**Kick-off: robot arm for machine tending**

Our catalogue customers are small machine shops and the integrators who fit out their cells. They load lathes and mills by hand and can't staff the night shift. We'll offer them a floor-mounted six-axis industrial robot arm. Plan for 3,000 a year.

What it must do:
- Carry 12 kg, gripper included, with its centre of mass up to 120 mm in front of the tool face and 80 mm off the last axis.
- Reach 1,441 mm from the first axis to the wrist centre.
- Axis speeds, base to tool: 260, 240, 260, 430, 450 and 720 °/s. Travels: 340, 235, 312, 380, 360 and 900°.
- Return to a taught point within 0.05 mm.
- Weigh no more than 160 kg. The base, without the cabinet's plugs, must fit a 450 mm square.
- Bolt to the floor plates customers already have: four M16 anchors on a 298 mm square.
- Pass a 40 mm bundle of gripper hoses through the tool face. Hoses hanging outside snag on machine doors.
- Run from our existing cabinet: 200 V for the axes, 24 V and 5 V auxiliaries, 1 kW on average.
- Know its position after a weekend without power.
- Live with coolant mist and chips. No lubricant may drip on parts.
- Let a fitter change any motor while the base stays anchored.

Factory cost should stay under €9,000 for the arm without its cabinet.

We are a casting, machining and assembly business. Our boring heads stop at 100 mm diameter; wider precision seats have to be made and checked another way.

## Design

**1. What the load asks of each axis**

The links come first: shoulder 75 mm ahead of J1 and 450 up, lower arm 640, forearm axis 195 above the elbow, wrist centre 700 along it. Reach is 75 + 640 + √(195² + 700²) = 1,441.7 mm.

The brief's load sits √((75 + 120)² + 80²) = 211 mm from the wrist centre. With estimated link masses of 25, 16.5, 11 and 2.3 kg, J2 must hold, at full stretch, 9.81 × (12 × 1.58 + 25 × 0.30 + 16.5 × 0.76 + 11 × 1.17 + 2.3 × 1.39) = 540 N m.

| Axis | Static need, N m | Rated, N m | Ratio |
|---|---|---|---|
| J1 | acceleration only | 490 | 97.6 |
| J2 | 540 | 550 | 120 |
| J3 | 204 | 220 | 110 |
| J4 | 25 | 42 | 55.9 |
| J5 | 29 | 30 | 61.7 |
| J6 | 9 | 18 | 48.3 |

J4 to J6 count the payload only. J5 also bears J6's reaction through the cross shaft: 118 × (0.195 + 0.08 × 23/37) = 29 N m. J2 is the tight one. Its 8.2 N m motor could give 8.2 × 120 × 0.8 = 787 N m, so the reducer sets the limit. At full speed J2 delivers 550 × 4.19 = 2.3 kW, so the cabinet's 1 kW average is a duty limit.

**2. Letting the forearm fold past the lower arm**

A forked lower arm would spread the load over two bearings, but its second cheek would stand in the forearm's way and end the 312° elbow travel. I put a single arm on the right. Its inner face is at y = -131 and the forearm reaches only to -102, or about -109 as it rolls. The main bearings inside the bought cycloidal reducers take the overturning moment.

A rod linkage could keep the J3 motor at the shoulder, but it can't turn 312°. The motor therefore sits on the elbow axis.

The lower arm is a hollow ductile iron casting, about 125 × 60 mm with 7 mm walls. Aluminium of the same section would bend about 2.4 times as far (170 against 70 GPa). The mass limit leaves room for iron, and sand casting suits the cost aim. Base and turret are ductile iron too.

**3. Keeping the first axis open for cables**

A motor on the J1 axis would block the way for two harnesses, 17 and 8 mm thick. I hang it 100 mm in front, inside the base, and drive a hollow reducer through a 25:75 gear pair. A fixed tube with a 50 mm bore keeps the gears' grease out of the cable way.

To come out, the servo drops 28.5 mm to clear its pinion, which leaves its cap 0.5 mm above the floor. So the foot is open over 108 mm at the front, and a moulded cover closes the gap.

**4. One servo family for three axes**

J1 and J2 share one servo. J3 has a smaller one with the same encoder cap, board, magnet holder and rear bearing. We build them from frameless windings in our own A356 cases, which serves the cost aim. Each has a spring-applied brake.

**5. A wrist with a hole through it**

Concentric drive tubes would keep the wrist motors behind the elbow, but they need several large thin bearings round a 50 mm bore. I put two 40 mm geared servos beside the hose way instead. Stacked, they take 81 mm of a forearm that is 92 to 108 mm high there; 60 mm motors would need 120.

- J4: a 60 mm servo drives 17:95 spur teeth, then a 5:50 hypoid pair round the bore. The hub turns in an 80 × 120 × 16 crossed roller bearing.
- J5: a 3:37 hypoid pair after the motor's 5:1 stage.
- J6: 4:40, a cross shaft on the J5 axis, then 23:37 onto a face gear, after 3:1 in the motor.

The last J6 mesh is 6.2 mm wide. Its 45 N m peak gives 45 / 0.0293 / 6.2 = 248 N/mm, so these gears are case-hardened 16MnCr5. Ground shims set the wrist meshes.

The J6 bearing, 60 × 76 × 8, sees 118 N at up to √(137² + 80²) = 159 mm, or 18.7 N m at rest. With the load itself that is 118 + 2 × 18.7 / 0.068 = 668 N at its rollers, against a rated 7.3 kN.

**6. Wires that twist instead of wearing**

Power and signal harnesses run from two panel connectors through J1, up inside the lower arm, and through J4. Brackets hold them on both sides of J1 to J3 and behind J4; in the forearm a rubber grommet takes over. Through J1 and J4 they lie loose and greased: 170° over 0.33 m is 515 °/m, and 190° over 0.30 m is 633 °/m. The stiffest cable bears 640, which leaves J4 only 1% and calls for a twist test.

Four C cells in the base keep the encoders counting through a power cut.

**7. Overruns**

J1 and J3 stop on S355 pieces with TPU pads. J1's peak makes 1,225 / 0.103 = 11.9 kN at its post. A full-speed overrun is meant to bend the post, which is then replaced, and spare the castings. J2 has a TPU-sleeved buffer between two pegs.

**8. Making 3,000 a year**

- Base, turret, lower arm: cored sand castings, milled.
- Elbow housing: A356, sand cast, because its rooms need four cores.
- Forearm, wrist case, wrist head, J4 drive housing: gravity die cast with draft, the forearm round a sand core, then milled.
- Motor cases, flanges, end plates: gravity die cast, then turned and gauged, as the large servo's 115 and 118 mm seats exceed our boring heads.
- Base, elbow and battery covers: ABS; encoder caps: PBT-GF30; all moulded.
- Gears: turned, cut, hardened; hypoid pairs lapped together.
- Brackets and panels: steel sheet.
- Seven precision seats from 110 to 182 mm: finish-milled and gauged to H7, since they exceed our boring heads.
- Bought: J1 to J3 reducers, frameless motors and their brakes, J4 to J6 servos, bearings, seals, connectors, screws.

**9. Assembly and service**

1. Build the J1 to J3 servos on the bench.
2. Fit cable tube and reducer to the base, slide in the J1 servo, add stop post and turret.
3. Bolt both reducers to the lower arm, hang it on the turret, fit the J2 servo.
4. Build the elbow with its J4 drive; add it and the J3 servo.
5. Screw on the forearm from behind, through the J4 hub, and close the barrel with its rear cover; then add the finished wrist.
6. Thread the harnesses, fit cells and covers, fill with lubricant, set the zero marks.

J2 and J3 servos pull out once they are unplugged and four screws are off. The arm must be propped first, because the joint's brake comes out with the servo. A prop that can carry the whole arm must come with it; where it bears has to be worked out. The J4 motor is under the elbow cover. Its brake comes out with it too, so the gripper must first be taken off or hang at its lowest, or the forearm will roll. For J5 and J6 the wrist comes off with eight screws, once the motors are unplugged through the forearm's hatch.

**10. Check against the brief**

- Load: missed until the elbow housing is stronger, as its estimated 67 MPa is over the fatigue limit of 66; then to be tested. The static estimate fits every axis, but J5 has only 4% in hand, from which the head's own weight must still be taken. J2 has only 2%, and the stronger elbow will take some or all of it.
- Reach: met, 1,441 mm.
- Speeds: met for each axis alone; the closest, J6, takes 193 × 10 = 1,930 of 2,000 rpm. Missed when J5 and J6 turn together in the adding sense: J6's drive then needs (193 + 75) × 10 = 2,680 rpm from a 2,000 rpm gear motor, so J6 must slow to about 466 °/s. The 4:40 pair must change to at most 2,000 / 268 = 7.46:1, which still leaves J6 18 × 0.746 = 13 N m. Its new teeth have to be worked out.
- Travels: missed on J2 on a level floor. There the controller must stop J2 before 124°, where the elbow's axis is only 450 - 640 × 0.559 = 92 mm up and the lower arm's pad for the J3 stop block reaches 91 mm below it; the full travel needs a base raised by more than 640 × 0.819 + 78 - 450 = 152 mm. Whether that will do is still to be asked of you. The base's drum is 168 mm across, because at 192 mm, with its lower edge in the same place, the arm would touch it 2° before J2's end while J1 is between -12° and -2°. With J1 at -7° the drum's centre is 96 mm from the arm's edge, which leaves 96 - 84 = 12 mm. The others turn their full 340, 312, 380, 360 and 900°, but J3 and J4 aren't met until their wires pass the flex and twist tests or get more free length.
- Repeatability: not shown. The backlash of J1's gear pair alone lets the wrist centre move 0.16 / 75 / 32.54 × 1,441 = 0.09 mm, so it must be cut before the test. So must J5's: its hypoid pair is drawn with 0.03 mm of play, which is 0.03 / 34.5 × 75 = 0.07 mm at the tool face.
- Mass: met, 145 of 160 kg.
- Base size: met, about 390 × 343 mm in a 450 mm square.
- Floor plate: met, four 18 mm holes on 298 mm.
- Hose way: met at the tool face, 50 mm bore. Through J4 a 40 mm bundle shares the bore with two twisting harnesses, 8 and 6 mm thick; that is to be tested. How far J5 can bend with the bundle inside has to be worked out.
- Cabinet: voltages met (200, 24 and 5 V); 1 kW average to be tested.
- Position after power loss: provided for by the cells; to be tested.
- Coolant mist and drips: the gear rooms and the forearm's hatch have their seals; to be tested. The case seams and encoder caps of the J1 to J3 servos, the connector panel and the drum, base, battery and elbow covers have none yet, and must get them.
- Motor change with the base anchored: missed for J2 and J3 until their prop is worked out. Met for the others, for J1 on a flat, clean floor. The J1 servo slides out only 0.5 mm above it.
- Cost: not costed; it must be added up against the €9,000 before release. Shared servo parts, cast links and motors beside the hose way serve it.

Weak spots, all still open:
- With J1 and J3 at peak together, the elbow housing is estimated at 67 MPa against a fatigue limit of 66. That is just over, so it needs a load test. A crack would drop the load, so the walls must first be thickened to the margin usual for castings. J2's spare 10 N m carries only 10 / (9.81 × 0.76) = 1.3 kg of that; if it takes more, the peaks of J1 and J3 must come down too.
- Far out in J2 and J3 travel, the cable loops bend tighter than I'd like and need a flex test. Their smallest radius has to be worked out first.
- H7 on the milled seats is the closest band our mill holds, so each cutter offset is set from a gauged first cut. A trial batch must show that this is enough.

The model that follows doesn't have the stronger elbow, the prop or the new J6 pair yet. All three hold up its release: without the first two people could be hurt, and without the third it misses the speed you asked for. The backlash of J1 and J5 and the missing seals must be put right by then too.

design.py (build123d, millimetres) builds the pieces and their assembly, and ends with product, the parts list, where each made piece names the folder of its shop programs. Its other words: bodies: what moves as one, the first standing still; joins: how the copies of a body hold; joints: a tree, each at 0 in the pose drawn; loops: pins that close a linkage; couples: gears, screws, belts and cables; order: each copy with the way it comes from, and how far; show: about six seconds of the product at work; stands: false if it is held, hung or bolted down; mounted: what a wall, door or bench holds; yearly: how many are made in a year; spec: the ratings, loads, sizes and flows of such a product; drives: what moves each axis; tools: tool points with their payload; harnesses: wires and cables with their ends, holds and runs, cut to length; tolerances: datums, sizes and fits that matter, by piece. Part 1 of 6:

FILE: design.py
"""Six-axis industrial robot arm with a hollow wrist: 12 kg payload, 1441 mm reach."""
import math
from functools import cache
from typing import NamedTuple

from build123d import *

# Each link has its own frame: x forward, y to the robot's left, z up.

# ---------------------------------------------------------------- kinds of features

PITCH = {3: 0.5, 4: 0.7, 5: 0.8, 6: 1, 8: 1.25, 10: 1.5, 12: 1.75}
CLEARANCE = {3: 3.4, 4: 4.5, 5: 5.5, 6: 6.6, 8: 9, 10: 11, 12: 13.5}
CAP_HEAD = {3: (5.5, 2.5), 4: (7, 3), 5: (8.5, 4), 6: (10, 5), 8: (13, 6), 10: (16, 8), 12: (18, 10)}  # ISO 4762: head, key
X, Y, Z = Vector(1, 0, 0), Vector(0, 1, 0), Vector(0, 0, 1)
CUT = Mode.SUBTRACT
STOCK = 2.5  # on cast faces that are machined
DRAFT = 1.1
SLOPE = math.tan(math.radians(DRAFT))
FIT = 0.02  # off the diameter of a shaft that slides into its hub
PILOT_FIT = 0.04  # off the diameter of a pilot, H7/h6
TIGHT = 0.005  # on the radius of a bearing's seat that is pressed, k5
DOWEL_SLIDES, DOWEL_POSITION = 4.02, 0.02  # the reamed hole that slides onto a dowel ISO 2338 4 m6, and the position tolerance of these dowels' holes
LEAD_IN = 0.5
NIP = 0.2  # left under a ring that clamps a bearing, so that its screws load the bearing
# A shim sets each mesh of the wrist. It lies against its bearing's inner ring, so the nip on the outer ring doesn't change, and the gap that its screws draw across is as wide as itself.
SHIM, SHIM_BLANK = 0.5, 0.8  # as drawn; the blank is ground to what the mesh measures, 0.3 to 0.7 within 0.01
ROOT_RADIUS, ROOT_CLEARANCE, ROOT_FLAT, TIP_RELIEF, FLANK_PLAY = 0.75, 0.45, 0.04, 0.12, 0.015  # of the ring gears of J4 and the wrist
FACE_GROOVE, PILOT_GROOVE, O_RING_LEAD = (3, 1.5), (2.65, 1.6), 1  # width and depth for an O-ring cord of 2, chamfer of the bore it enters


def pilot_radius(seat):
    """A pilot slides into its seat."""
    return (seat - PILOT_FIT) / 2


def polar(r, angle):
    return r * math.cos(math.radians(angle)), r * math.sin(math.radians(angle))


def spaced(r, count, start=0, centre=(0, 0), over=360):
    return [(centre[0] + u, centre[1] + v) for u, v in (polar(r, start + over * k / count) for k in range(count))]


def both(*corners):
    """Corners and their mirror images across the first axis, in order round the outline."""
    return [*corners, *((c[0], -c[1], *c[2:]) for c in corners[::-1] if c[1])]


def level(axis, value):
    """The plane across an axis; its sketch runs in (y, z), (x, z) or (x, y)."""
    return {"X": Plane.YZ.offset(value), "Y": Plane.XZ.offset(-value), "Z": Plane.XY.offset(value)}[axis]


def on(axis, value, spots):
    return [level(axis, value).from_local_coords(s) for s in spots]


def frame(origin, z, x):
    return Plane(origin, x, z).location


def up(z):
    return Pos(0, 0, z)


def spot(place, point):
    return (place * Pos(Vector(point))).position


def way(place, direction):
    return (spot(place, direction) - place.position).normalized()


class Holes(NamedTuple):
    """Like holes that start at the points at; out points out of the metal."""
    at: list
    out: Vector
    d: float
    depth: float
    thread: float = 0
    head: tuple = ()
    sink: float = 0
    through: bool = False
    reamed: bool = False
    fine: float = 0

    @property
    def pitch(self):
        return self.fine or PITCH[self.d]

    @property
    def drilled(self):
        return round(self.d - self.pitch + 0.001, 1) if self.thread else round(self.d - 0.2 * self.reamed, 1)

    def seen_from(self, place):
        return self._replace(at=[spot(place.inverse(), p) for p in self.at], out=way(place.inverse(), self.out))

    def threads(self):
        return [{"male": False, "d": self.d, "pitch": self.pitch, "from": p, "to": p - self.out * self.thread} for p in self.at if self.thread]


def tapped(at, out, d, length, through=False, fine=0):
    return Holes(at, out, d, length if through else length + 2 * PITCH[d], length, through=through, fine=fine)


def dowel_holes(at, out, depth, through=False):
    return Holes(at, out, REDUCER_DOWEL[0], depth, through=through, reamed=True)


def shank_holes(at, out):
    return Holes(at, out, DIAMOND_SHANK[0], DIAMOND_SHANK[1] + 1, reamed=True)


def witness(at, out):
    """A zero mark: the two marks of an axis line up when it stands at zero"""
    return Holes([Vector(at)], Vector(out), 2.5, 0.6)


class Screws(NamedTuple):
    """A screwed joint: at lies on the joint face, out points to the heads, grip is what they clamp, sunk their counterbore."""
    at: list
    out: Vector
    d: int
    length: int
    grip: float
    sunk: float = 0
    kind: str = "ISO4762"
    wall: float = 0  # tapped right through a wall of this thickness
    washer: float = 0

    @property
    def clear(self):
        return Holes([p + self.out * (self.grip + self.sunk) for p in self.at], self.out, CLEARANCE[self.d], self.grip + self.sunk,
                     head=(CAP_HEAD[self.d][0] + (0.5 if self.d < 6 else 1), self.sunk) if self.sunk else (), sink=2.24 * self.d * (self.kind == "ISO10642"), through=True)

    @property
    def behind(self):
        """The clearance holes, drilled from the joint face."""
        return Holes(self.at, -self.out, CLEARANCE[self.d], self.grip, through=True)

    @property
    def tapped(self):
        return tapped(self.at, self.out, self.d, self.wall or math.ceil(2 * (self.length - self.grip - self.washer + 1.5 * PITCH[self.d])) / 2, bool(self.wall))

    @property
    def seats(self):
        return [Plane(p + self.out * (self.grip + self.washer), z_dir=self.out).location for p in self.at]

    def placed(self, *places):
        return self._replace(at=[spot(place, p) for place in places for p in self.at], out=way(places[0], self.out))


class Spur(NamedTuple):
    module: float
    teeth: int
    pressure: float = 20
    shift: float = 0
    backlash: float = 0.05
    addendum: float = 1

    @property
    def radius(self):
        return self.module * self.teeth / 2

    @property
    def base(self):
        return self.radius * math.cos(math.radians(self.pressure))

    @property
    def tip(self):
        return self.radius + self.module * (self.addendum + self.shift)

    @property
    def root(self):
        return self.radius - self.module * (1.25 - self.shift)

    def half(self, r):
        """Half the angle that a tooth fills at a radius."""
        pressure, involute = math.radians(self.pressure), lambda a: math.tan(a) - a
        thick = (math.pi / 2 + 2 * self.shift * math.tan(pressure) - self.backlash / self.module) / self.teeth
        return math.degrees(thick + involute(pressure) - involute(math.acos(min(self.base / r, 1))))

    def twist(self, z):
        return 0


class Pinion(NamedTuple):
    """A hypoid pinion of few teeth, from z = start to end; its body is a cylinder"""
    teeth: int
    pitch: float
    radius: float
    tip: float
    root: float
    angle: float
    start: float
    end: float
    left: bool = False

    @property
    def lead(self):
        return self.pitch * self.teeth

    def gap(self, r):
        return self.pitch / 2 + 2 * (r - self.radius) * math.tan(math.radians(self.angle / 2))

    def half(self, r):
        return 180 * (self.pitch - self.gap(r)) / self.lead

    def twist(self, z):
        return (-360 if self.left else 360) * (z - self.start) / self.lead


class Crown(NamedTuple):
    """Teeth on the face of a ring, generated from the pinion that lies at place in the ring's frame; top: their height over the pitch plane.
    Ring and pinion are lapped as a pair after hardening; this isn't listed"""
    teeth: int
    inner: float
    outer: float
    top: float
    pinion: tuple
    place: Location

    @property
    def plane(self):
        return round(self.place.position.Z - self.pinion.radius, 3)

    @property
    def tips(self):
        return self.plane + self.top

    @property
    def depth(self):
        return self.pinion.tip - self.pinion.radius + ROOT_CLEARANCE

    @property
    def radii(self):
        return [self.inner - 0.2 + (self.outer - self.inner + 0.4) * k / 6 for k in range(7)]

    def swept(self, r, h):
        """The angles between which a tooth of the pinion rolls through the circle of radius r, h over the pitch plane."""
        gear, along, first = self.pinion, way(self.place, Z), way(self.place, X)
        across, angle, below = Z.cross(along), lambda y, x: math.degrees(math.atan2(y, x)), min(gear.radius - h, gear.tip)
        offset, reach, ends = self.place.position.dot(across), math.sqrt(gear.tip ** 2 - below ** 2), []
        for v in (reach * k / 40 for k in range(-40, 41)):
            u = math.sqrt(r * r - (offset + v) ** 2)
            roll = angle(v, below) - angle(first.dot(across), -first.Z) - gear.twist(u)
            ends += [angle(along.Y, along.X) + angle(offset + v, u) - (roll + side * gear.half(math.hypot(v, below))) * gear.teeth / self.teeth for side in (-1, 1)]
        return min(ends), max(ends)

    def spread(self, r):
        """The degrees on the circle of radius r that make a millimetre across a gap."""
        slope = math.radians(sum(self.swept(r + 0.5, 0)) - sum(self.swept(r - 0.5, 0))) / 2
        return math.degrees(math.hypot(1 / r, slope))

    def flanks(self, r, h):
        """The angles of a gap's two sides, with the play and the round root."""
        (low, high), spread, tip = self.swept(r, max(h, ROOT_CLEARANCE + TIP_RELIEF - self.depth)), self.spread(r), self.swept(r, -self.depth)
        bulge = lambda rise: math.sqrt(rise * (2 * ROOT_RADIUS - rise)) * spread
        root = max((tip[1] - tip[0]) / 2 + FLANK_PLAY * spread - bulge(ROOT_CLEARANCE), 0) + bulge(min(h + self.depth, ROOT_RADIUS))
        ends = [sum(tip) / 2 - root, sum(tip) / 2 + root, *[low - FLANK_PLAY * spread, high + FLANK_PLAY * spread] * (round(h + self.depth, 6) >= ROOT_CLEARANCE)]
        return min(ends), max(ends)

    def curve(self, angles, h):
        """The points of a level line, from its angle at each of the radii."""
        return [Vector(*polar(r, a), self.plane + h) for r, a in zip(self.radii, angles)]


class Ring(NamedTuple):
    """A bearing or seal."""
    bore: float
    outside: float
    width: float
    rollers: bool = False
    floats: bool = False


class Inlet(NamedTuple):
    """A heavy-duty connector that lies across the panel."""
    centre: tuple
    lengths: tuple  # of cut-out, holes and flange
    pins: list  # place and diameter

    def size(self, k):
        return self.lengths[k], INLET_WIDTHS[k]

    @property
    def place(self):
        return Pos(PANEL_FACE, *self.centre)

    @property
    def screws(self):
        (y, z), (length, width) = self.centre, self.size(1)
        corners = [(y + u * length / 2, z + v * width / 2) for u in (-1, 1) for v in (-1, 1)]
        return Screws(on("X", PANEL_FACE, corners), -X, 4, 10, SHEET + INLET_FLANGE)


# ---------------------------------------------------------------- axes

J2_AHEAD, J2_HEIGHT, LOWER_ARM, ELBOW_OFFSET, FOREARM, FLANGE = 75, 450, 640, 195, 700, 75
POSE = {"J1": 7, "J2": -20, "J3": -6, "J4": 0, "J5": 0, "J6": 0}
# On a level floor the controller stops J2 before 126, where the elbow would reach the floor
RANGE = {"J1": (-170, 170), "J2": (-90, 145), "J3": (-90, 222), "J4": (-190, 190), "J5": (-180, 180), "J6": (-450, 450)}
# The stops of J1 and J3 meet a little past the range. Their polyurethane pads take a touch at teaching speed;
# an overrun at full speed bends the stop, which spares the castings and is then replaced.
OVERTRAVEL, STOP_PAD = 1, (15, 13, 3)
J2 = (J2_AHEAD, J2_HEIGHT)
J3 = (0, LOWER_ARM)
J4 = (0, ELBOW_OFFSET)

BASE = Rot(0, 0, 180)
TURRET = BASE * Rot(0, 0, POSE["J1"])
ARM = TURRET * Pos(J2_AHEAD, 0, J2_HEIGHT) * Rot(0, POSE["J2"], 0)
ELBOW = ARM * Pos(0, 0, LOWER_ARM) * Rot(0, -POSE["J3"], 0)
FORE = ELBOW * Pos(0, 0, ELBOW_OFFSET)
WRIST = FORE * Pos(FOREARM, 0, 0)
FORWARD = frame((0, 0, 0), X, Y)  # a turned piece whose z runs along the link's x
RIGHTWARD = frame((0, 0, 0), -Y, -X)
LEFTWARD = frame((0, 0, 0), Y, -X)
OVER = Rot(180, 0, 0)

# ---------------------------------------------------------------- servos of J1, J2 and J3: z runs from the flange's face to the encoder, the sockets are on +x

SPIGOT, END_PLATE, BOARD_BOSS, BOSS_RADIUS, SENSOR_ROOM = 2, 6, 10, 30, 2.5
SEAL_SHOULDER = (2, 1)  # width and thickness of the shoulder between shaft seal and front bearing
REAR_BEARING = Ring(15, 32, 9, floats=True)  # 6002-2RS; it slides in the end plate as the case warms
WAVE_WASHER, WAVE_WASHER_STRIP, WAVE_WASHER_FREE = Ring(26.4, 31.6, 1.6), 0.4, 3  # 50 N as fitted
SHAFT_END, GEAR_SEAT, KEY_LENGTH = -22, -6, 12
AIR_GAP, BOND = 0.5, 0.05
LEAD_CHANNEL = (4, 5.5)  # width and depth, in the stator's back behind a tooth
BOARD_DIAMETER, BOARD_THICK, BOARD_SCREW_CIRCLE, BOARD_RECESS, BOARD_SOCKET = 58, 1.6, 24, 20, (4, 12)
LUG, LOCK_WASHER = 0.8, Ring(4.3, 8, 0.5)  # a ring terminal's thickness; DIN 6798
MOTOR_EARTH_ANGLE = 135  # the earth screw stands inside the case, level with the power socket
ENCODER_NETS = ("+5V", "GND", "A", "B", "VBAT")
MAGNET, MAGNET_HOLDER, HOLDER_SHANK = (6, 2.5), (10, 6), (6, 7)  # the brass holder keeps the steel shaft out of the magnet's field
CAP_FLATS, CAP_HEIGHT, CAP_WALL, CAP_LUG, CAP_RIB, CAP_SCREW_CIRCLE, CAP_SOCKET = 73, 28, 2.5, 3, 16, 43.5, 17
SPARE_HOLES = [polar(54, 140), polar(45, 230)]  # in the large end plate
CAP_PANEL = ((20, 46), (8, 0), 0.4)  # size, centre and depth of the recess for the label


class Servo(NamedTuple):
    square: float
    plate: float
    pilot: tuple  # diameter, height
    bolts: tuple  # thread, length, radius
    seams: tuple  # where flange, cases and end plate meet
    ties: tuple  # thread, length, radius
    stator: tuple  # outside, bore, start, length
    end_turns: float  # how far the winding stands out of the stack
    brake: tuple  # diameter, start, length, screw, screw length, screw radius
    bearing: Ring
    seal: Ring
    shaft: tuple  # output, brake seat, its flats, rotor seat
    key: int
    draw_bolt: int
    sockets: tuple  # z of the power socket and, if there is one, of the brake's

    @property
    def back(self):
        return self.seams[-1] + END_PLATE

    @property
    def spigot(self):
        return self.stator[0] + 3

    @property
    def seal_floor(self):
        return self.seal.width - self.pilot[1]

    @property
    def front_bearing(self):
        return self.seal_floor + SEAL_SHOULDER[1]

    @property
    def rear_bearing(self):
        return self.seams[-1] - SPIGOT

    @property
    def shaft_top(self):
        return self.back + BOARD_BOSS - SENSOR_ROOM - MAGNET_HOLDER[1]

    @property
    def mounting(self):
        return Screws(on("Z", 0, spaced(self.bolts[2], 4, 45)), Z, self.bolts[0], self.bolts[1], self.plate)

    @property
    def tie_bolts(self):
        return Screws(on("Z", self.seams[0], spaced(self.ties[2], 4, -22.5)), Z, self.ties[0], self.ties[1], self.back - 3 - self.seams[0], 3)

    @property
    def brake_screws(self):
        return Screws(on("Z", self.brake[1], spaced(self.brake[5], 3, 60)), Z, self.brake[3], self.brake[4], self.brake[2] - 8, 8)

    @property
    def board_screws(self):
        return Screws(on("Z", self.back + BOARD_BOSS, spaced(BOARD_SCREW_CIRCLE, 3, 60)), Z, 3, 8, BOARD_THICK)

    @property
    def cap_screws(self):
        return Screws(on("Z", self.back, spaced(CAP_SCREW_CIRCLE, 4, 22.5)), Z, 3, 8, CAP_LUG, wall=END_PLATE + SPIGOT * (self.spigot > 2 * CAP_SCREW_CIRCLE))

    @property
    def shaft_thread(self):
        return tapped([Z * SHAFT_END], -Z, self.draw_bolt, 13)

    @property
    def earth(self):
        seat = math.sqrt(((self.stator[0] + BOND) / 2) ** 2 - (LOCK_WASHER.outside / 2) ** 2)
        return Rot(0, 0, MOTOR_EARTH_ANGLE) * frame((seat, 0, self.sockets[0]), -X, -Y)

    @property
    def earth_screw(self):
        return Screws([self.earth.position], way(self.earth, Z), 4, 8, LOCK_WASHER.width + LUG)

    @property
    def earth_hole(self):
        return tapped([Vector(*polar(self.square / 2, MOTOR_EARTH_ANGLE), self.sockets[0])], -self.earth_screw.out, self.earth_screw.d, (self.square - self.stator[0]) / 2 + 0.5, True)

    def socket(self, kind):
        if kind == "encoder":
            return frame((CAP_FLATS / 2, 0, self.back + CAP_SOCKET), X, Y)
        return frame((self.square / 2, 0, self.sockets[kind == "brake"]), X, Y)

    def socket_hole(self, kind):
        d, pitch = POWER_THREAD if kind == "power" else SIGNAL_THREAD
        return tapped([self.socket(kind).position], X, d, (self.square - self.stator[0]) / 2 + (1 if kind == "power" else 3), True, pitch)


POWER_THREAD, SIGNAL_THREAD = (16, 1.5), (10, 0.75)
LARGE = Servo(130, 12, (110, 5), (8, 25, 72.5), (42, 90, 138), (5, 110, 64), (115, 70, 62, 50), 6, (90, 16, 34, 5, 35, 37), Ring(20, 47, 14), Ring(20, 35, 6), (19, 26, 22, 40), 6, 6, (126, 29))
SMALL = Servo(90, 9, (80, 3), (6, 20, 50), (30, 108), (4, 90, 43), (76, 51, 45, 42), 5, (68, 13, 25, 4, 25, 28), Ring(15, 32, 9), Ring(15, 26, 6), (14, 19, 16, 24), 5, 5, (96,))

# ---------------------------------------------------------------- cable brackets

SHEET, BRACKET_SHEET, BEND = 2, 3, 3
BRACKET_FOOT, BRACKET_LEG, BRACKET_WIDTH = 21.5, 39, 26
BRACKET_SCREWS = Screws(on("Z", 0, [(14.5, -6), (14.5, 6)]), Z, 4, 8, BRACKET_SHEET)

# ---------------------------------------------------------------- base and J1

FOOT, FOOT_THICK, ANCHOR_SPACING, ANCHOR_HOLE = 343, 16, 298, 18
WASHER_SEAT = (32, 0.5)  # spot face for a washer ISO 7089 M16
SERVO_WAY = 108  # the foot is open to the front, so that the J1 servo slides out with the base anchored; the cover closes the gap
BASE_SIDE, BASE_BACK, BASE_FRONT, BASE_SHOULDER, BASE_NECK, BASE_TOP, BASE_WALL = 150, -160, 143, 204, 245, 252, 8
BASE_PLAN = both((BASE_FRONT, 128), (110, BASE_SIDE), (-105, BASE_SIDE), (BASE_BACK, 112))
BROW = 184
COVER_SEAM = [(54, FOOT_THICK), (5, 88), (8, 146), (46, BROW)]
DECK, FLOOR_BELOW, GEAR_FLOOR, GEAR_ROOM_TOP = 201, 196, 213, 234
DRUM, DRUM_RADIUS, DRUM_FACES, DRUM_ROOM = (66, 216), 84, (-152, -124), 130  # the lower arm passes it by 12 at the end of J2's travel
BATTERY, BATTERY_PAD, BATTERY_WINDOW, BATTERY_SIZE = (-60, 119), 153, 60, (88, 78)
PANEL_FACE, PANEL_CENTRE, PANEL_SIZE, PANEL_WINDOW = -164, (-15, 108), (170, 140), (142, 106)
INLET_WIDTHS, INLET_FLANGE = (35, 32, 43), 4  # of cut-out, holes and flange
MODULE_PITCH, POWER_MODULES = 14.7, [(1, 4, 4), (1, 4, 4), (2, 4, 2.5), (2, 6, 1.6), (2, 6, 1.6)]  # columns, rows and diameter of each module's contacts
POWER_INLET = Inlet((PANEL_CENTRE[0], 78), (108, 130, 140), [(MODULE_PITCH * (k - 2.5) + 6 * (u - (columns - 1) / 2), 28 * ((v + 0.5) / rows - 0.5), d)
                                                             for k, (columns, rows, d) in enumerate(POWER_MODULES) for u in range(columns) for v in range(rows)])  # size 24B
SIGNAL_INLET = Inlet((-38, 138), (60, 83, 93), [(4 * (k // 6) - 12, 4 * (k % 6) - 10, 1.6) for k in range(42)])  # size 10B
FUSE, FUSE_THREAD, FUSE_BACK = Pos(PANEL_FACE, 38, 146) * FORWARD, (12, 1), 28
J1_PINION, J1_WHEEL, J1_REDUCTION = Spur(2, 25, backlash=0.08), Spur(2, 75, backlash=0.08), 32.54
J1_CASE, J1_PILOT, J1_OUTPUT, J1_CASE_TOP, TURRET_FOOT = 222, 182, 178, 283, 303
J1_COLLAR = (186, 299)  # diameter and top of the case's collar round the output
J1_PINION_Z, J1_WHEEL_Z, J1_SLEEVE = (-27, -11), (215, 231), (62, 90)
TUBE, TUBE_BORE, TUBE_SEAT, TUBE_FLANGE, TUBE_SEAL = 55, 50, 58, (82, 4), Ring(55, 72, 8)
TUBE_GROOVE, J1_CASE_GROOVE, J1_OUTPUT_GROOVE = (TUBE_SEAT, 202), (188, BASE_TOP, 1), (112, TURRET_FOOT, -1)
J1_MOTOR = frame((J1_PINION.radius + J1_WHEEL.radius, 0, DECK), -Z, -Y)
J1_MOTOR_FACE = both((82, 72, 46), (-82, 72, 46))
BASE_BRACKET = frame((-70, -BRACKET_SHEET / 2, FOOT_THICK), Z, Y)
COVER_WALL = 3
BASE_COVER_EDGE = [(100, FOOT_THICK + 2), (55, FOOT_THICK + 4.5), (6, 88), (9.5, 145), (45, BROW - 5), (114, BROW - 1.2)]  # of its left wall; the long edges lean 3 degrees, as the mould's halves shut along them
BASE_COVER_FACETS = [((196, 0, 205), (1, 0, -0.14)), ((196, 0, 205), (0.3, 0, 1)), ((196, 80, 205), (0.64, 0.77, -0.055)),
                     ((0, BASE_SIDE + 1.7, 0), (0.01, 1, 0)), ((110, -146, 205), (0.04, -1, -0.08))]

ANCHOR_HOLES = Holes(on("Z", FOOT_THICK, spaced(ANCHOR_SPACING / math.sqrt(2), 4, 45)), Z, ANCHOR_HOLE, FOOT_THICK, through=True)
ANCHOR_SEATS = ANCHOR_HOLES.at[:3]  # no cutter reaches the fourth, under the drum
EYEBOLT_HOLES = tapped(on("Z", 0, both((124, 160), (-124, 160))), -Z, 10, FOOT_THICK, True)  # for four lifting eyes DIN 580 M10
EYE_ROOM = (26, 52)  # radius and height of the niche in which an eye, 45 across and 45 high, is screwed in
FOOT_HOLES = tapped(on("Z", 0, both((42, 163), (-70, 163))), -Z, 6, FOOT_THICK, True)
LUG_HOLES = tapped(on("Z", BASE_TOP - 1, both((143, 24), (143, 8))), Z, 5, 8)
# The post holds the drive's peak (12 kN), and bends at about 20 kN: 650 J fold it by 40 degrees
J1_DOG, DOG_SIZE, DOG_TOP, DOG_FLARE = Rot(0, 0, 40), (110, 15), 326, 3.5  # reach, width
DOG_MEETS = 180 - RANGE["J1"][1] - OVERTRAVEL  # degrees from the post
J1_POST, POST_FOOT, POST_LEVELS = J1_DOG * Rot(0, 0, 180), (112, 148, 33), (BASE_TOP + 12, J1_CASE_TOP + 3, 313)  # from, to and half width; top of the foot, underside of the nose, top
POST_NOSE, POST_BLADE, STOP_FILLET = 95, 16, 3
POST_PADS = [Rot(0, 0, side * DOG_MEETS) * frame((DOG_SIZE[0] - STOP_PAD[0] / 2 + 0.5, -side * (DOG_SIZE[1] / 2 + STOP_PAD[2]), POST_LEVELS[2] - STOP_PAD[1] / 2), Y * side, X) for side in (-1, 1)]
POST_SCREWS = Screws(on("Z", BASE_TOP, both((121, 23), (139, 23))), Z, 10, 30, POST_LEVELS[0] - BASE_TOP)
REDUCER_DOWEL, DOWEL_WALL, DOWEL_PRESSED = (6, 16), 1.2, 8
# A pilot centres the turret on each of its reducers, and a diamond pin DIN 6321 C sets the angle: its lands bear along the bolt circle, and leave it free toward the axis.
DIAMOND_HEAD, DIAMOND_LAND, DIAMOND_SHANK = (6, 7), 1, (4, 6)
J1_DOWEL = on("Z", TURRET_FOOT, [polar(67, 270)])
J1_CASE_SCREWS = Screws(on("Z", BASE_TOP, spaced(101, 12, 17)), Z, 8, 35, 22, 9)
J1_WHEEL_SCREWS = Screws(on("Z", J1_WHEEL_Z[1] - 2, spaced(38, 6)), -Z, 5, 16, 8, 6)
TUBE_SCREWS = Screws(on("Z", GEAR_FLOOR - TUBE_FLANGE[1], spaced(34.5, 4, 45)), Z, 4, 10, TUBE_FLANGE[1], kind="ISO10642")
TURRET_SCREWS = Screws(on("Z", TURRET_FOOT, spaced(67, 14, -40, over=280)), Z, 8, 35, 20, 10)
DRUM_SCREWS = Screws(on("Y", DRUM_FACES[0], spaced(75, 6, 0, DRUM)), -Y, 5, 10, SHEET, kind="ISO7380")
PANEL_SCREWS = Screws(on("X", PANEL_FACE, [(PANEL_CENTRE[0] + u, PANEL_CENTRE[1] + v) for u in (-77, 77) for v in (-62, 62)]), -X, 5, 10, SHEET)
INLET_SCREWS = POWER_INLET.screws._replace(at=POWER_INLET.screws.at + SIGNAL_INLET.screws.at)
BATTERY_SCREWS = Screws(on("Y", BATTERY_PAD, [(BATTERY[0] + u, BATTERY[1] + v) for u in (-39, 39) for v in (-34, 34)]), Y, 4, 10, 3, kind="ISO7380", wall=14)
LID_SCREWS = Screws(on("Y", BATTERY_PAD, [(BATTERY[0] + u, BATTERY[1]) for u in (-38, 38)]), Y, 4, 12, 6, kind="ISO7380", wall=14)
BASE_COVER_SCREWS = Screws(on("Y", BASE_SIDE - 2, [(36, 154), (36, 66)]), Y, 4, 10, 3.4, kind="ISO7380", wall=10)
BASE_COVER_FRONT_SCREWS = Screws(on("X", 166.5, [(-75, 26), (75, 26)]), X, 4, 10, COVER_WALL, kind="ISO7380")
EARTH_SCREW = Screws([Vector(BASE_BRACKET.position.X, -70, FOOT_THICK)], Z, 4, 10, LOCK_WASHER.width + LUG, wall=FOOT_THICK)
EARTH_STUD = Screws(on("X", PANEL_FACE, [(44, 112), (20, 128)]), -X, 4, 12, SHEET)  # for the panel's earth and for the screens
J1_GREASE = Holes([Vector(155, 0, 226)], X, 6, 28, 8)

# ---------------------------------------------------------------- turret and J2

TURRET_RADIUS, TURRET_FLOOR, CHEEK = 90, 333, (-88, -60)
CHEEK_OUTLINE = [(152, 331, 40), (181, 385, 50), (176, 500, 90), (112, 554, 80), (28, 552, 40), (-42, 518, 20), (-96, 468, 6), (-96, 436, 6), (-82, 392, 30), (-86, 331, 4)]
BOWL_OUTLINE = [(146, 340, 32), (172, 387, 42), (167, 496, 82), (132, 526), (169, 570), (-110, 570), (-110, 462), (-87, 462), (-87, 437, 4), (-73, 393, 36), (-77, 340, 4)]
BOWL_RIM = [(-56, 570), (-54, 470, 200), (-36, 400, 90), (2, 358, 70), (38, 343), (38, 320)]  # y, z
REDUCER_FACE, ARM_FACE = -86, -130
J2_MOTOR = Pos(J2_AHEAD, CHEEK[1], J2_HEIGHT) * Rot(0, 52, 0) * frame((0, 0, 0), Y, X)
BOWL_FLOOR = CHEEK[1] - 1
TURRET_BRACKETS = [frame((-32, BOWL_FLOOR, 420), Y, -X), frame((-96, -72, 446), -X, Z)]  # the first stands behind the motor
TURRET_EARTH = frame((-56, BOWL_FLOOR, 466), Y, X)
TURRET_EARTH_SCREW = EARTH_SCREW._replace(at=[TURRET_EARTH.position], out=Y, wall=0)
TURRET_STOPS, STOP_PEG = [(J2_AHEAD + u, J2_HEIGHT + v) for u, v in (polar(130, 216), polar(116, -47.5))], (26, 27)
DATUM_BORE = 60  # bored with the reducer's seat; the motor's seat is centred on it
J2_ZERO = (-16, 92)  # with J2 at zero, a pin of 6 goes here through the lower arm into the cheek
J2_GREASE = Holes([Vector(182, -70, 399)], Vector(107, 0, -51).normalized(), 6, 67, 8)
J1_OUTLET = Holes(on("Z", TURRET_FLOOR, [polar(43, 105)]), Z, 6, TURRET_FLOOR - TURRET_FOOT, 8)  # opened while grease is pumped in


class Reducer(NamedTuple):
    """A cycloidal reducer with its main bearings; z runs from the carrier's face into the lower arm."""
    ratio: int
    carrier: float
    case: float
    flange: float
    length: float
    sleeve: float
    carrier_screws: Screws
    case_screws: Screws
    dowels: list

    @property
    def carrier_groove(self):
        return self.carrier - 10, 0, 1

    @property
    def case_groove(self):
        return self.case, ARM_SEAT + 5


ARM_SEAT = REDUCER_FACE - ARM_FACE
J2_REDUCER = Reducer(120, 120, 142, 170, 66, 32, Screws(on("Z", 0, spaced(46, 12)), -Z, 8, 25, 12, STOCK), Screws(on("Z", ARM_SEAT, spaced(78, 16)), -Z, 6, 16, 7, 7), on("Z", 0, [polar(46, 15)]))
J3_CIRCLE, J3_WASHER = on("Z", 0, spaced(32, 15)), Ring(6.4, 12, 1.6)  # every fifth place has a spring dowel, which carries torque and yields to the holes' scatter; hard washers spare the aluminium
J3_REDUCER = Reducer(110, 94, 113, 133, 60, 26, Screws([p for k, p in enumerate(J3_CIRCLE) if k % 5], -Z, 6, 20, 9, washer=J3_WASHER.width), Screws(on("Z", ARM_SEAT, spaced(61.5, 16)), -Z, 5, 16, 8), J3_CIRCLE[::5])
J2_SEAT = frame((0, REDUCER_FACE, 0), -Y, X)
J3_SEAT = Pos(0, 0, LOWER_ARM) * J2_SEAT
J2_CARRIER = Pos(J2_AHEAD, 0, J2_HEIGHT) * J2_SEAT

# ---------------------------------------------------------------- lower arm

# z, rear edge, front edge, outer face
ARM_ROWS = [(0, -78, 72, -178), (60, -86, 58, -185), (120, -90, 45, -190), (180, -96, 32, -191), (240, -102, 24, -191), (320, -107, 18, -191),
            (400, -106, 19, -190), (480, -96, 28, -188), (560, -79, 42, -184), (640, -58, 58, -176)]
ARM_CORNERS, ARM_WALL, ARM_PARTING = (12, 22), 7, -146
ARM_HUBS = [((0, 0), 87, -184), (J3, 69, -181)]  # centre, radius, crown
ARM_OUTLETS = [Holes(on("Y", crown, [centre]), -Y, 6, 35, 8) for centre, _, crown in ARM_HUBS]  # for the grease of J2 and J3
ARM_HOLES, ARM_HOLE = [(-36, 183), (-42, 341), (-27, 498)], 57
ARM_BOSSES, ARM_BOSS_FACE = [(-78, 221), (-83, 270), (-73, 413), (-59, 460)], -122
ARM_BOSS_HOLES = tapped(on("Y", ARM_BOSS_FACE, ARM_BOSSES), Y, 6, 9)
ARM_WINDOWS = [(-118, -52, 92, 140), (-108, -48, 536, 600)]  # cable ways in the rear edge, from and to in x and z
BUFFER_SIZE, BUFFER_CORE = (32, 28), 24  # a polyurethane sleeve on a steel core
BUFFER_SCREW = Screws([Vector(-46, ARM_FACE, 115)], Y, 12, 30, 15, 13)
# The block on the lower arm runs in a groove of the elbow, up to the flat faces of a lug. It holds the drive's peak (7.6 kN), and bends at about 14 kN: 120 J lean it by 14 degrees
J3_STOP, BLOCK_SIZE, BLOCK_FOOT, BLOCK_TOP = 79, (17, 18), (17, 70), -75
STOP_GROOVE, GROOVE_ENDS = (20, 14), (-RANGE["J3"][1] - OVERTRAVEL, OVERTRAVEL - RANGE["J3"][0])  # width, depth; angles at which the block stops
BLOCK_SCREWS = Screws(on("Y", ARM_FACE, [(J3_STOP, LOWER_ARM + v) for v in (-26, 26)]), Y, 10, 30, 15, wall=ARM_FACE - ARM_PARTING)
BLOCK_PADS = [frame((J3_STOP, BLOCK_TOP - STOP_PAD[1] / 2, LOWER_ARM + side * BLOCK_SIZE[1] / 2), Z * side, X) for side in (-1, 1)]
ARM_BRACKETS = [Pos(0, ARM_FACE, z) * Rot(0, -140, 0) * frame((r, 0, 0), Y, X) for z, r in ((0, 87), (LOWER_ARM, 73))]
ARM_PAD, INNER_PAD, ARM_BACK = 36, -176, -191
INNER_BRACKETS = [Pos(x, INNER_PAD, z) * Rot(0, lean, 0) * frame((-BRACKET_SHEET / 2, 0, 0), Y, X) for (x, z), lean in zip(ARM_HOLES, (5, -2, -16))]  # each is reached through its hole
ARM_PADS = [(p.X, p.Z) for p in (spot(place, X * 10) for place in INNER_BRACKETS)]
ARM_EARTH, EARTH_BOSS = INNER_BRACKETS[0] * Pos(-17, 0, 0), 18
ARM_EARTH_SCREW = EARTH_SCREW._replace(at=[ARM_EARTH.position], out=Y, wall=0)

# ---------------------------------------------------------------- elbow, J3 and J4

BEAM, BEAM_WIDEST, J3_MOTOR_FACE = (-88, -20), -32, -66
BEAM_OUTLINE = [(-66, -64, 63), (92, -64, 30), (222, 34, 12), (226, 68, 8), (-66, 68, 63)]
NECK = [(60, (129, 222, -66, -21)), (128, (126, 254, -44, 30))]  # z; from and to in x and y
NECK_ROOM = [(54, (141, 200, -56, -33)), (112, (138, 234, -37, 2))]
NECK_FILLET = 12  # where the neck stands on the beam
NECK_BOSS = (13, (231, 16, 106))  # diameter, middle of its top
STOP_LUG = [(-61, 30, 4), (-8, 30, 4), (-8, 90, 4), (-34, 90, 10), (-61, 72, 4)]
BEAM_WINDOW = [(104, -90), (238, 8), (210, 36), (210, 56, 8), (70, 56, 8), (70, -46, 8), (104, -46)]
BEAM_RIB = [(175, -18), (185, -10.5), (165, 17), (155, 9.5)]  # it parts the window in two
J3_MOTOR = frame((0, J3_MOTOR_FACE, 0), Y, X)
BAY_SILL, SILL_RUN_OUT = -54, 55  # top of the wall under the J3 motor, and the radius with which it runs out into the web
BARREL, BARREL_RADIUS, BARREL_BORE, PAD_HEIGHT = (125, 258), 84, 138, 98
J4_AXIS = Pos(0, 0, ELBOW_OFFSET) * FORWARD
J4_SLANT, J4_OFFSET, J4_PINION_PLANE = 40, 20, 182
J4_PINION = Pinion(5, 6, 10, 11.3, 8.5, 50, 48, 70, True)
J4_SPUR, J4_WHEEL, J4_WHEEL_Z = Spur(1, 17), Spur(1, 95), (82, 91)
J4_PITCH_PLANE = J4_PINION_PLANE + J4_PINION.radius
J4_BEARING, J4_BEARING_AT, J4_SEAL = Ring(80, 120, 16, True), 218, Ring(90, 110, 12)
TAPER_BEARING, TAPER_CUP, TAPER_AT = Ring(15, 35, 11.75), 10, (106.75, 110.25)  # 30202
DRIVE = Pos(J4_PINION_PLANE, 0, ELBOW_OFFSET) * Rot(-J4_SLANT, 0, 0) * frame((0, 0, J4_OFFSET), Y, X)
J4_RING = Rot(0, 0, -J4_SLANT) * OVER
J4_CROWN = Crown(50, 57, 67, 1.2, J4_PINION, (J4_AXIS * J4_RING).inverse() * DRIVE)
DRIVE_FACE, DRIVE_PLATE, DRIVE_TOP, WHEEL_ROOM = 95, 103, 135, (100.4, 78)
J4_CENTRES = J4_SPUR.radius + J4_WHEEL.radius
DRIVE_OUTLINE = [(-59, -59, 58.9), (59, -59, 58.9), (59, 40, 30), (40, 92, 10), (-40, 92, 10), (-59, 40, 30)]
DRIVE_ROOT = [(-61, -62, 20), (74, -62, 46), (74, 40, 30), (50, 94, 10), (-44, 94, 10), (-61, 40, 30)]
J4_MOTOR, J4_MOTOR_SIZE, J4_MOTOR_PILOT = Pos(0, J4_CENTRES, DRIVE_PLATE), (60, 84), (50, 3)
J4_MOTOR_SEAL = Ring(8, 16, 7)  # the motor's shaft stands in the oil
HUB, HUB_SCREW_CIRCLE, FRONT_RING_END, FOREARM_START = (208, 283), 34, 276, 278
ELBOW_COVER_RIM, ELBOW_COVER_WALL, WELL_FILLET = 80, 2.5, 1
ELBOW_COVER_FACETS = [((0, 0, 193), (0, 0, 1)), ((0, -58, 116), (0, -0.64, 0.77)), ((0, -64, 80), (0, -1, 0.03)), ((0, 97, 80), (0, 1, 0.04)),
                      ((68, 0, 80), (1, 0, 0.05)), ((-64, 0, 80), (-1, 0, 0.04)), ((47, -47, 80), (0.7, -0.7, 0.06)), ((-46, -46, 80), (-0.7, -0.7, 0.04)),
                      ((63, 60, 80), (0.85, 0.5, 0.09)), ((-60, 60, 80), (-0.9, 0.4, 0.06)), ((44, -44, 112), (0.55, -0.7, 0.42))]
ELBOW_BRACKET = Pos(258, BEAM[0], 72) * Rot(0, -140, 0) * frame((0, 0, 0), -Y, X)
GUIDE = Pos(170, BEAM[1], 36) * Rot(0, 74, 0) * frame((0, 0, 0), Y, X)
GUIDE_TIES = (-51, 25)
STAY = frame((60, BEAM[1], 50), Y, X)

J4_RING_SCREWS = Screws(on("Z", HUB[0], spaced(HUB_SCREW_CIRCLE, 8, 22.5)), -Z, 5, 20, 12)
FOREARM_SCREWS = Screws(on("Z", HUB[1], spaced(HUB_SCREW_CIRCLE, 8)), -Z, 5, 80, 68, 7)
FRONT_RING_SCREWS = Screws(on("Z", BARREL[1], spaced(65.5, 8)), Z, 4, 14, 5, 5)
REAR_COVER_SCREWS = Screws(on("Z", BARREL[0], spaced(76.5, 8, 22.5)), -Z, 4, 12, 4, kind="ISO7380")
DRIVE_SCREWS = Screws(on("Z", DRIVE_FACE, [*spaced(54.5, 2, -125, over=140), *spaced(54.5, 2, 25, over=260), (-37, 78), (37, 78)]), Z, 4, 16, DRIVE_PLATE - DRIVE_FACE)
DRIVE_DOWELS = [(-54.5, 0), (42, 46)]
J4_MOTOR_SCREWS = Screws(on("Z", DRIVE_PLATE, spaced(35, 4, 45, (0, J4_CENTRES))), Z, 4, 14, 7, wall=DRIVE_PLATE - DRIVE_FACE)
ELBOW_COVER_SCREWS = Screws(on("Z", DRIVE_PLATE, [(53, -12), (-53, -12), (45, 60), (0, -54.5)]), Z, 4, 8, ELBOW_COVER_WALL, wall=DRIVE_PLATE - DRIVE_FACE)
PAD_HOLES = tapped(on("Z", ELBOW_OFFSET + PAD_HEIGHT, both((140, 17), (180, 17))), Z, 6, 12)
GUIDE_SCREWS = Screws(on("Y", BEAM[1], [(107, 6), (97, -16), (189, 25)]), Y, 6, 12, BRACKET_SHEET, wall=BEAM[1] - BEAM_WIDEST)  # the third lies under the shelf
J3_GREASE = Holes([Vector(-22, -72, STOP_LUG[2][1] - 0.8)], Z, 6, 58, 8)
J4_OIL = tapped([Vector(160, 0, ELBOW_OFFSET + PAD_HEIGHT)], Z, 10, 31, True, 1)  # fills the barrel, and drains it with the elbow turned over
SIGHT_GLASS = tapped([Vector(170, BEAM[0], ELBOW_OFFSET - 20)], -Y, 16, 28, True, 1.5)
ELBOW_BRACKET_SCREWS = BRACKET_SCREWS.placed(Pos(10, 46, 0))

# ---------------------------------------------------------------- forearm

# x, half height, far side, radius of the far corners
FOREARM_ROWS = [(274, 52, -54, 50), (292, 53, -60, 48), (318, 53, -90, 22), (380, 53, -93, 21), (450, 54, -97, 20), (530, 53, -102, 16), (570, 45.5, -102, 10)]
FOREARM_END, FOREARM_FLAT, HATCH_FACE, HATCH = 567, -27, -88, (322, 438, 36)
SCOOP = [(600, FOREARM_FLAT), (452, FOREARM_FLAT, 32), (442, 70), (600, 70)]
DISH = [(0, 421), (47, 421, 18), (49, 500), (0, 500)]
MOTOR_BAY, BAY_START = (-90.5, -43, 41.5), 445
# The motors' bay is shut off from the hollow way: the liner is bonded into a bored seat at each end, and the wires are potted in its grommet.
LINER, LINER_FRONT_SEAT = (119, 421), 410
GROMMET_AT, GROMMET, GROMMET_FLANGE, GROMMET_HOLES = 387, 24, (31, -32), [(-4.5, 7.5), (5.5, 5.5)]  # diameter; diameter and face; z and diameter for power and signal
GASKET, GASKET_SQUEEZE = 1, 0.2
LINER_SEAT, LINER_GROOVE = 54, (TUBE + 2 * PILOT_GROOVE[1], HUB[1])  # the hub closes the O-ring's groove, on whose floor the liner's shoulder stops
LINER_SHOULDER = HUB[1] + PILOT_GROOVE[0]
HATCH_SCREWS = Screws(on("Y", HATCH_FACE, both((329, 30), (380, 30), (431, 30))), -Y, 4, 10, SHEET + GASKET - GASKET_SQUEEZE)
FLAT_HOLES = tapped(on("Y", FOREARM_FLAT + 1, both((554, 25))), Y, 5, 7)
FLAT_PORT = tapped([Vector(530, FOREARM_FLAT + 1, 37)], Y, 8, 7)
TUBE_HOLE = tapped([Vector(302, 53, 0)], Y, 4, 8)
VENT_HOLE = tapped([Vector(318, -20, -53)], -Z, 6, 8)._replace(depth=18)
ROOT_PAD, ROOT_PAD_END, DISH_BOSS = both((54, 0), (53.5, 15), (44, 18)), 298, (12, (-10, 36), 425)  # diameter, place, top

# ---------------------------------------------------------------- wrist: sizes from the wrist centre; out is the distance to the right of it

WRIST_JOINT, MOTOR_PLATE, WRIST_FLANGE = FOREARM_END - FOREARM, 5, 10
CASE_BACK = WRIST_JOINT + MOTOR_PLATE
JOINT_OUTLINE = both((FOREARM_FLAT, 46, 2), (FOREARM_ROWS[-1][2], 46, 10))
CASE_BOSS, CASE_INNER, CASE_SEAT, CASE_OUTER, CASE_HALF, GEAR_ROOM = 36, 43, 88, 92, 45, 84
CASE_NOSE = [(45, 22, 14), (22, CASE_HALF, 14)]
WRIST_OFFSET, J5_PINION_OUT, J6_PINION_OUT = 20.5, 66, 69
J5_SHAFT = frame((0, -J5_PINION_OUT, -WRIST_OFFSET), -X, Y)
J6_SHAFT = frame((0, -J6_PINION_OUT, WRIST_OFFSET), -X, -Y)
FLANGE_TEETH = Rot(0, 180, 0)
J5_PINION = Pinion(3, 5, 7.5, 8.6, 5.95, 50, 18, 39)
J6_PINION = J5_PINION._replace(teeth=4)
J5_CROWN = Crown(37, 31, 38, 1.3, J5_PINION, RIGHTWARD.inverse() * J5_SHAFT)
J6_CROWN = Crown(40, 31, 38, 1.3, J6_PINION, LEFTWARD.inverse() * J6_SHAFT)
# The last mesh of J6 is 6.2 wide: the peak of 45 N m makes 250 N a millimetre, 360 MPa in the roots and 1060 MPa on the flanks
CROSS_PINION, CROSS_PINION_OUT = Spur(1.5, 23, 25, backlash=0, addendum=0.9), (26.3, 32.7)
FLANGE_CROWN = Crown(37, 26.1, 32.5, 1, CROSS_PINION, (FORWARD * FLANGE_TEETH).inverse() * RIGHTWARD)
FACE_GEAR_SEAT, SHRINK_FIT = (59, 24, 34), 0.05  # diameter, from, to; wider than the bearing's bore, the gear is shrunk on behind it
GEAR_PIN, GEAR_PIN_WALL, GEAR_PIN_ANGLES = (3, 6), 0.6, (30, 150, 270)
PINION_NECK, PINION_COLLAR, CUP_SPACER = (11.8, 36, 3), (20, 43.5, 47.5), Ring(29, 34.8, 16)  # diameter, start, fillet; diameter, from, to
PINION_TAPERS_AT = (PINION_COLLAR[2] + TAPER_BEARING.width, PINION_COLLAR[2] + TAPER_BEARING.width + CUP_SPACER.width)  # back to back, preloaded by the nut
PINION_THREAD, PINION_SQUARE = (PINION_TAPERS_AT[1] + TAPER_BEARING.width, 94), (8, 96, 111)  # M15 x 1; across flats, from, to
SQUARE_PLAY = 0.1  # off the square's flats; a retaining compound that lets go when warm fills it
RETAINER_THREAD, RETAINER_AT, NOSE_ROOM = (36, 1), (88, 95), (38.6, 98)
NEEDLE_BEARING_BORE, NEEDLE_BEARING_OD, NEEDLE_BEARING_L, NEEDLE_BEARING_NEEDLE, NEEDLE_BEARING_N, NEEDLE_BEARING_WALL = 16, 22, 12, 2, 22, 1.0  # HK1612
NEEDLE_AT, CROSS_BEARING, CROSS_BEARING_AT = 34.5, Ring(12, 28, 8), 74  # 6001
# Both halves of the spline are stopped off from the case. It slides together, and a retaining compound that lets go when warm fills its play.
SPLINE, SPLINE_AT, SPLINE_BORE, CROSS_SHOULDER = Spur(0.7, 20, 25, backlash=0.04), (62, 73), 13, 53
J5_BEARING, J5_BEARING_AT, J5_SEAL, TRUNNION_END = Ring(45, 70, 10, True), 40.5, Ring(54, 62, 4), 47

J6_BEARING, J6_BEARING_AT, J6_SEAL = Ring(60, 76, 8, True), 54, Ring(68, 76, 5)
FLANGE_THREAD, FLANGE_NUT_AT = (J6_BEARING.bore, 0.75, 46.5, 54.8), 48  # diameter, pitch, from, to
WRIST_MOTOR_SIZE, WRIST_MOTOR_NOSE, WRIST_GEARBOX = (40, 120), (38, 33), {"J5": 5, "J6": 3}
HEAD, HEAD_SIDE, HEAD_HALF, HEAD_RING, NOSE, NOSE_FLATS, WRIST_BORE = (-10, 56), 35, 42, (41, 49), (72, 46), 42, 50
HEAD_RELIEF = 43  # the head clears the boss of the wrist case
SLEEVE, SLEEVE_END, SLEEVE_BACK, SLEEVE_FOOT, HEAD_TAIL = 51.6, 40, -13, (-26, -23), 32  # the sleeve's flange and foot close the back of the gear room
QUAD_RING, QUAD_GROOVE = (50.52, 1.78), (54.7, 34, 36.15)  # AS568-033; diameter, from, to

WRIST_SCREWS = Screws(on("X", WRIST_JOINT, both((-32.5, 36), (-32.5, 12), (-97, 31), (-97, 11))), X, 5, 25, MOTOR_PLATE + WRIST_FLANGE)
PLATE_SCREWS = Screws(on("X", CASE_BACK, [(-45, -4), (-88.5, 4)]), -X, 4, 12, MOTOR_PLATE, kind="ISO10642")
WRIST_DOWELS = [(-32.5, 0), (-97, 0)]
WRIST_MOTOR_SCREWS = Screws(on("Z", -WRIST_JOINT, spaced(23, 2, 45)), Z, 4, 10, 5.5, wall=MOTOR_PLATE)
WRIST_COVER_SCREWS = Screws(on("Y", -CASE_SEAT, both((40.5, 20.5), (20.5, 40.5), (-36, 38.5))), -Y, 3, 12, CASE_OUTER - CASE_SEAT, kind="ISO7380")
CLAMP_FLOOR = J5_BEARING_AT + J5_BEARING.width - NIP
CLAMP_RING_SCREWS = Screws(on("Z", CLAMP_FLOOR, spaced(38, 12, 15)), Z, 3, 10, 2.5 + NIP, kind="ISO10642")
J5_RING_SCREWS = Screws(on("Z", TRUNNION_END, spaced(17, 6)), Z, 4, 14, 5, 4.5)
J5_RING_DOWELS = spaced(17, 3, 30)  # they carry the torque
NOSE_SCREWS = Screws(on("Z", HEAD[1], spaced(42, 6, 30)), Z, 3, 20, 12.5, 3.5)
HEAD_COVER_SCREWS = Screws(on("Y", HEAD_SIDE, both((33, 25), (-2, 28))), Y, 3, 8, 3, kind="ISO10642")
SLEEVE_SCREWS = Screws(on("Y", SLEEVE_FOOT[0], both((-19, 19.5))), Y, 3, 8, SLEEVE_FOOT[1] - SLEEVE_FOOT[0], kind="ISO7380")
CASE_SPOTS = tapped(on("Y", -37.5, both((-108, 33))), Y, 4, 7)._replace(head=(10, 1.2))  # for the user's hose clips
WRIST_GREASE = tapped([Vector(-38, -67, CASE_HALF)], Z, 6, 8)._replace(depth=16)
WRIST_OUTLET = WRIST_GREASE._replace(at=[WRIST_GREASE.at[0] - Z * 2 * CASE_HALF], out=-Z)
HEAD_GREASE = tapped([Vector(13, 0, HEAD_HALF + 1)], Z, 6, 8)._replace(depth=12)


# ---------------------------------------------------------------- features

def outline(corners):
    """A sketch through corners (u, v) or (u, v, radius)."""
    points, ends = [Vector(c[:2]) for c in corners], []
    for k, c in enumerate(corners):
        p, r = points[k], c[2] if len(c) > 2 else 0
        a, b = (points[k - 1] - p).normalized(), (points[(k + 1) % len(points)] - p).normalized()
        half = math.radians(a.get_angle(b)) / 2
        ends.append((p + a * (r / math.tan(half)), p + (a + b).normalized() * (r / math.sin(half) - r), p + b * (r / math.tan(half))) if r else (p,))
    edges = [Edge.make_three_point_arc(*e) for e in ends if len(e) == 3]
    edges += [Edge.make_line(a[-1], b[0]) for a, b in zip(ends, ends[1:] + ends[:1]) if (a[-1] - b[0]).length > 1e-6]
    return Face(Wire(edges))


def oblong(size, centre=(0, 0), radius=0):
    return [(centre[0] + u * size[0] / 2, centre[1] + v * size[1] / 2, radius) for u, v in ((-1, -1), (1, -1), (1, 1), (-1, 1))]


def span(u0, u1, v0, v1, radius=0):
    return [(u0, v0, radius), (u1, v0, radius), (u1, v1, radius), (u0, v1, radius)]


def shrunk(corners, by):
    """An anticlockwise outline with each side moved inward."""
    points, moved = [Vector(c[:2]) for c in corners], []
    for k, (p, c) in enumerate(zip(points, corners)):
        a, b = Z.cross(p - points[k - 1]).normalized(), Z.cross(points[(k + 1) % len(points)] - p).normalized()
        moved.append((*tuple(p + (a + b) * (by / (1 + a.dot(b))))[:2], *c[2:]))
    return moved


def octagon(flats, radius=0):
    return [(*p, radius) for p in spaced(flats / 2 / math.cos(math.pi / 8), 8, 22.5)]


def slab(corners, axis, start, end, mode=Mode.ADD, at=Location()):
    """Extrudes an outline along an axis, from start to end."""
    extrude(at * level(axis, start).location * outline(corners), end - start, way(at, {"X": X, "Y": Y, "Z": Z}[axis]), mode=mode)


def tapered(axis, *sections, mode=Mode.ADD, at=Location()):
    """A ruled loft through (level, outline) pairs."""
    loft([at * level(axis, value).location * outline(corners) for value, corners in sections], ruled=True, mode=mode)


def drafted(corners, wide, narrow, mode=Mode.ADD):
    """Extrudes an outline along y, with draft."""
    tapered("Y", (wide, corners), (narrow, shrunk(corners, abs(wide - narrow) * SLOPE)), mode=mode)


def rod(d, axis, start, end, *centres, mode=Mode.ADD, at=Location()):
    discs = [at * level(axis, start).location * Pos(c) * Face(Wire.make_circle(d / 2)) for c in centres or [(0, 0)]]
    extrude(discs, end - start, way(at, {"X": X, "Y": Y, "Z": Z}[axis]), mode=mode)


def chamfered(profile):
    """A profile's points; a third number is the chamfer at that corner."""
    points = []
    for k, c in enumerate(profile):
        p = Vector(c[:2])
        points += [p + (Vector(n[:2]) - p).normalized() * c[2] for n in (profile[k - 1], profile[(k + 1) % len(profile)])] if len(c) > 2 else [p]
    return [(round(p.X, 4), round(p.Y, 4)) for p in points]


def turned(profile, mode=Mode.ADD, at=Location()):
    """Revolves a profile of (radius, z) about z."""
    revolve(at * Plane.XZ.location * outline(chamfered(profile)), Axis(at.position, way(at, Z)), mode=mode)


def tube(bore, outside, start, end, mode=Mode.ADD, at=Location()):
    turned([(bore / 2, start), (outside / 2, start), (outside / 2, end), (bore / 2, end)], mode, at)


def peg(d, centre, start, end, mode=Mode.ADD):
    """A round boss along y that narrows from start to end."""
    turned([(0, start), (d / 2 + abs(end - start) * 0.04, start), (d / 2, end), (0, end)], mode, Pos(centre[0], 0, centre[1]) * LEFTWARD)


def lead_in(d, mouth, out, size=O_RING_LEAD):
    """Chamfers the mouth of a bore that an O-ring, a seal or a bearing enters."""
    turned([(0, 0), (d / 2 + size, 0), (d / 2 - 1, -size - 1), (0, -size - 1)], CUT, Plane(mouth, z_dir=out).location)
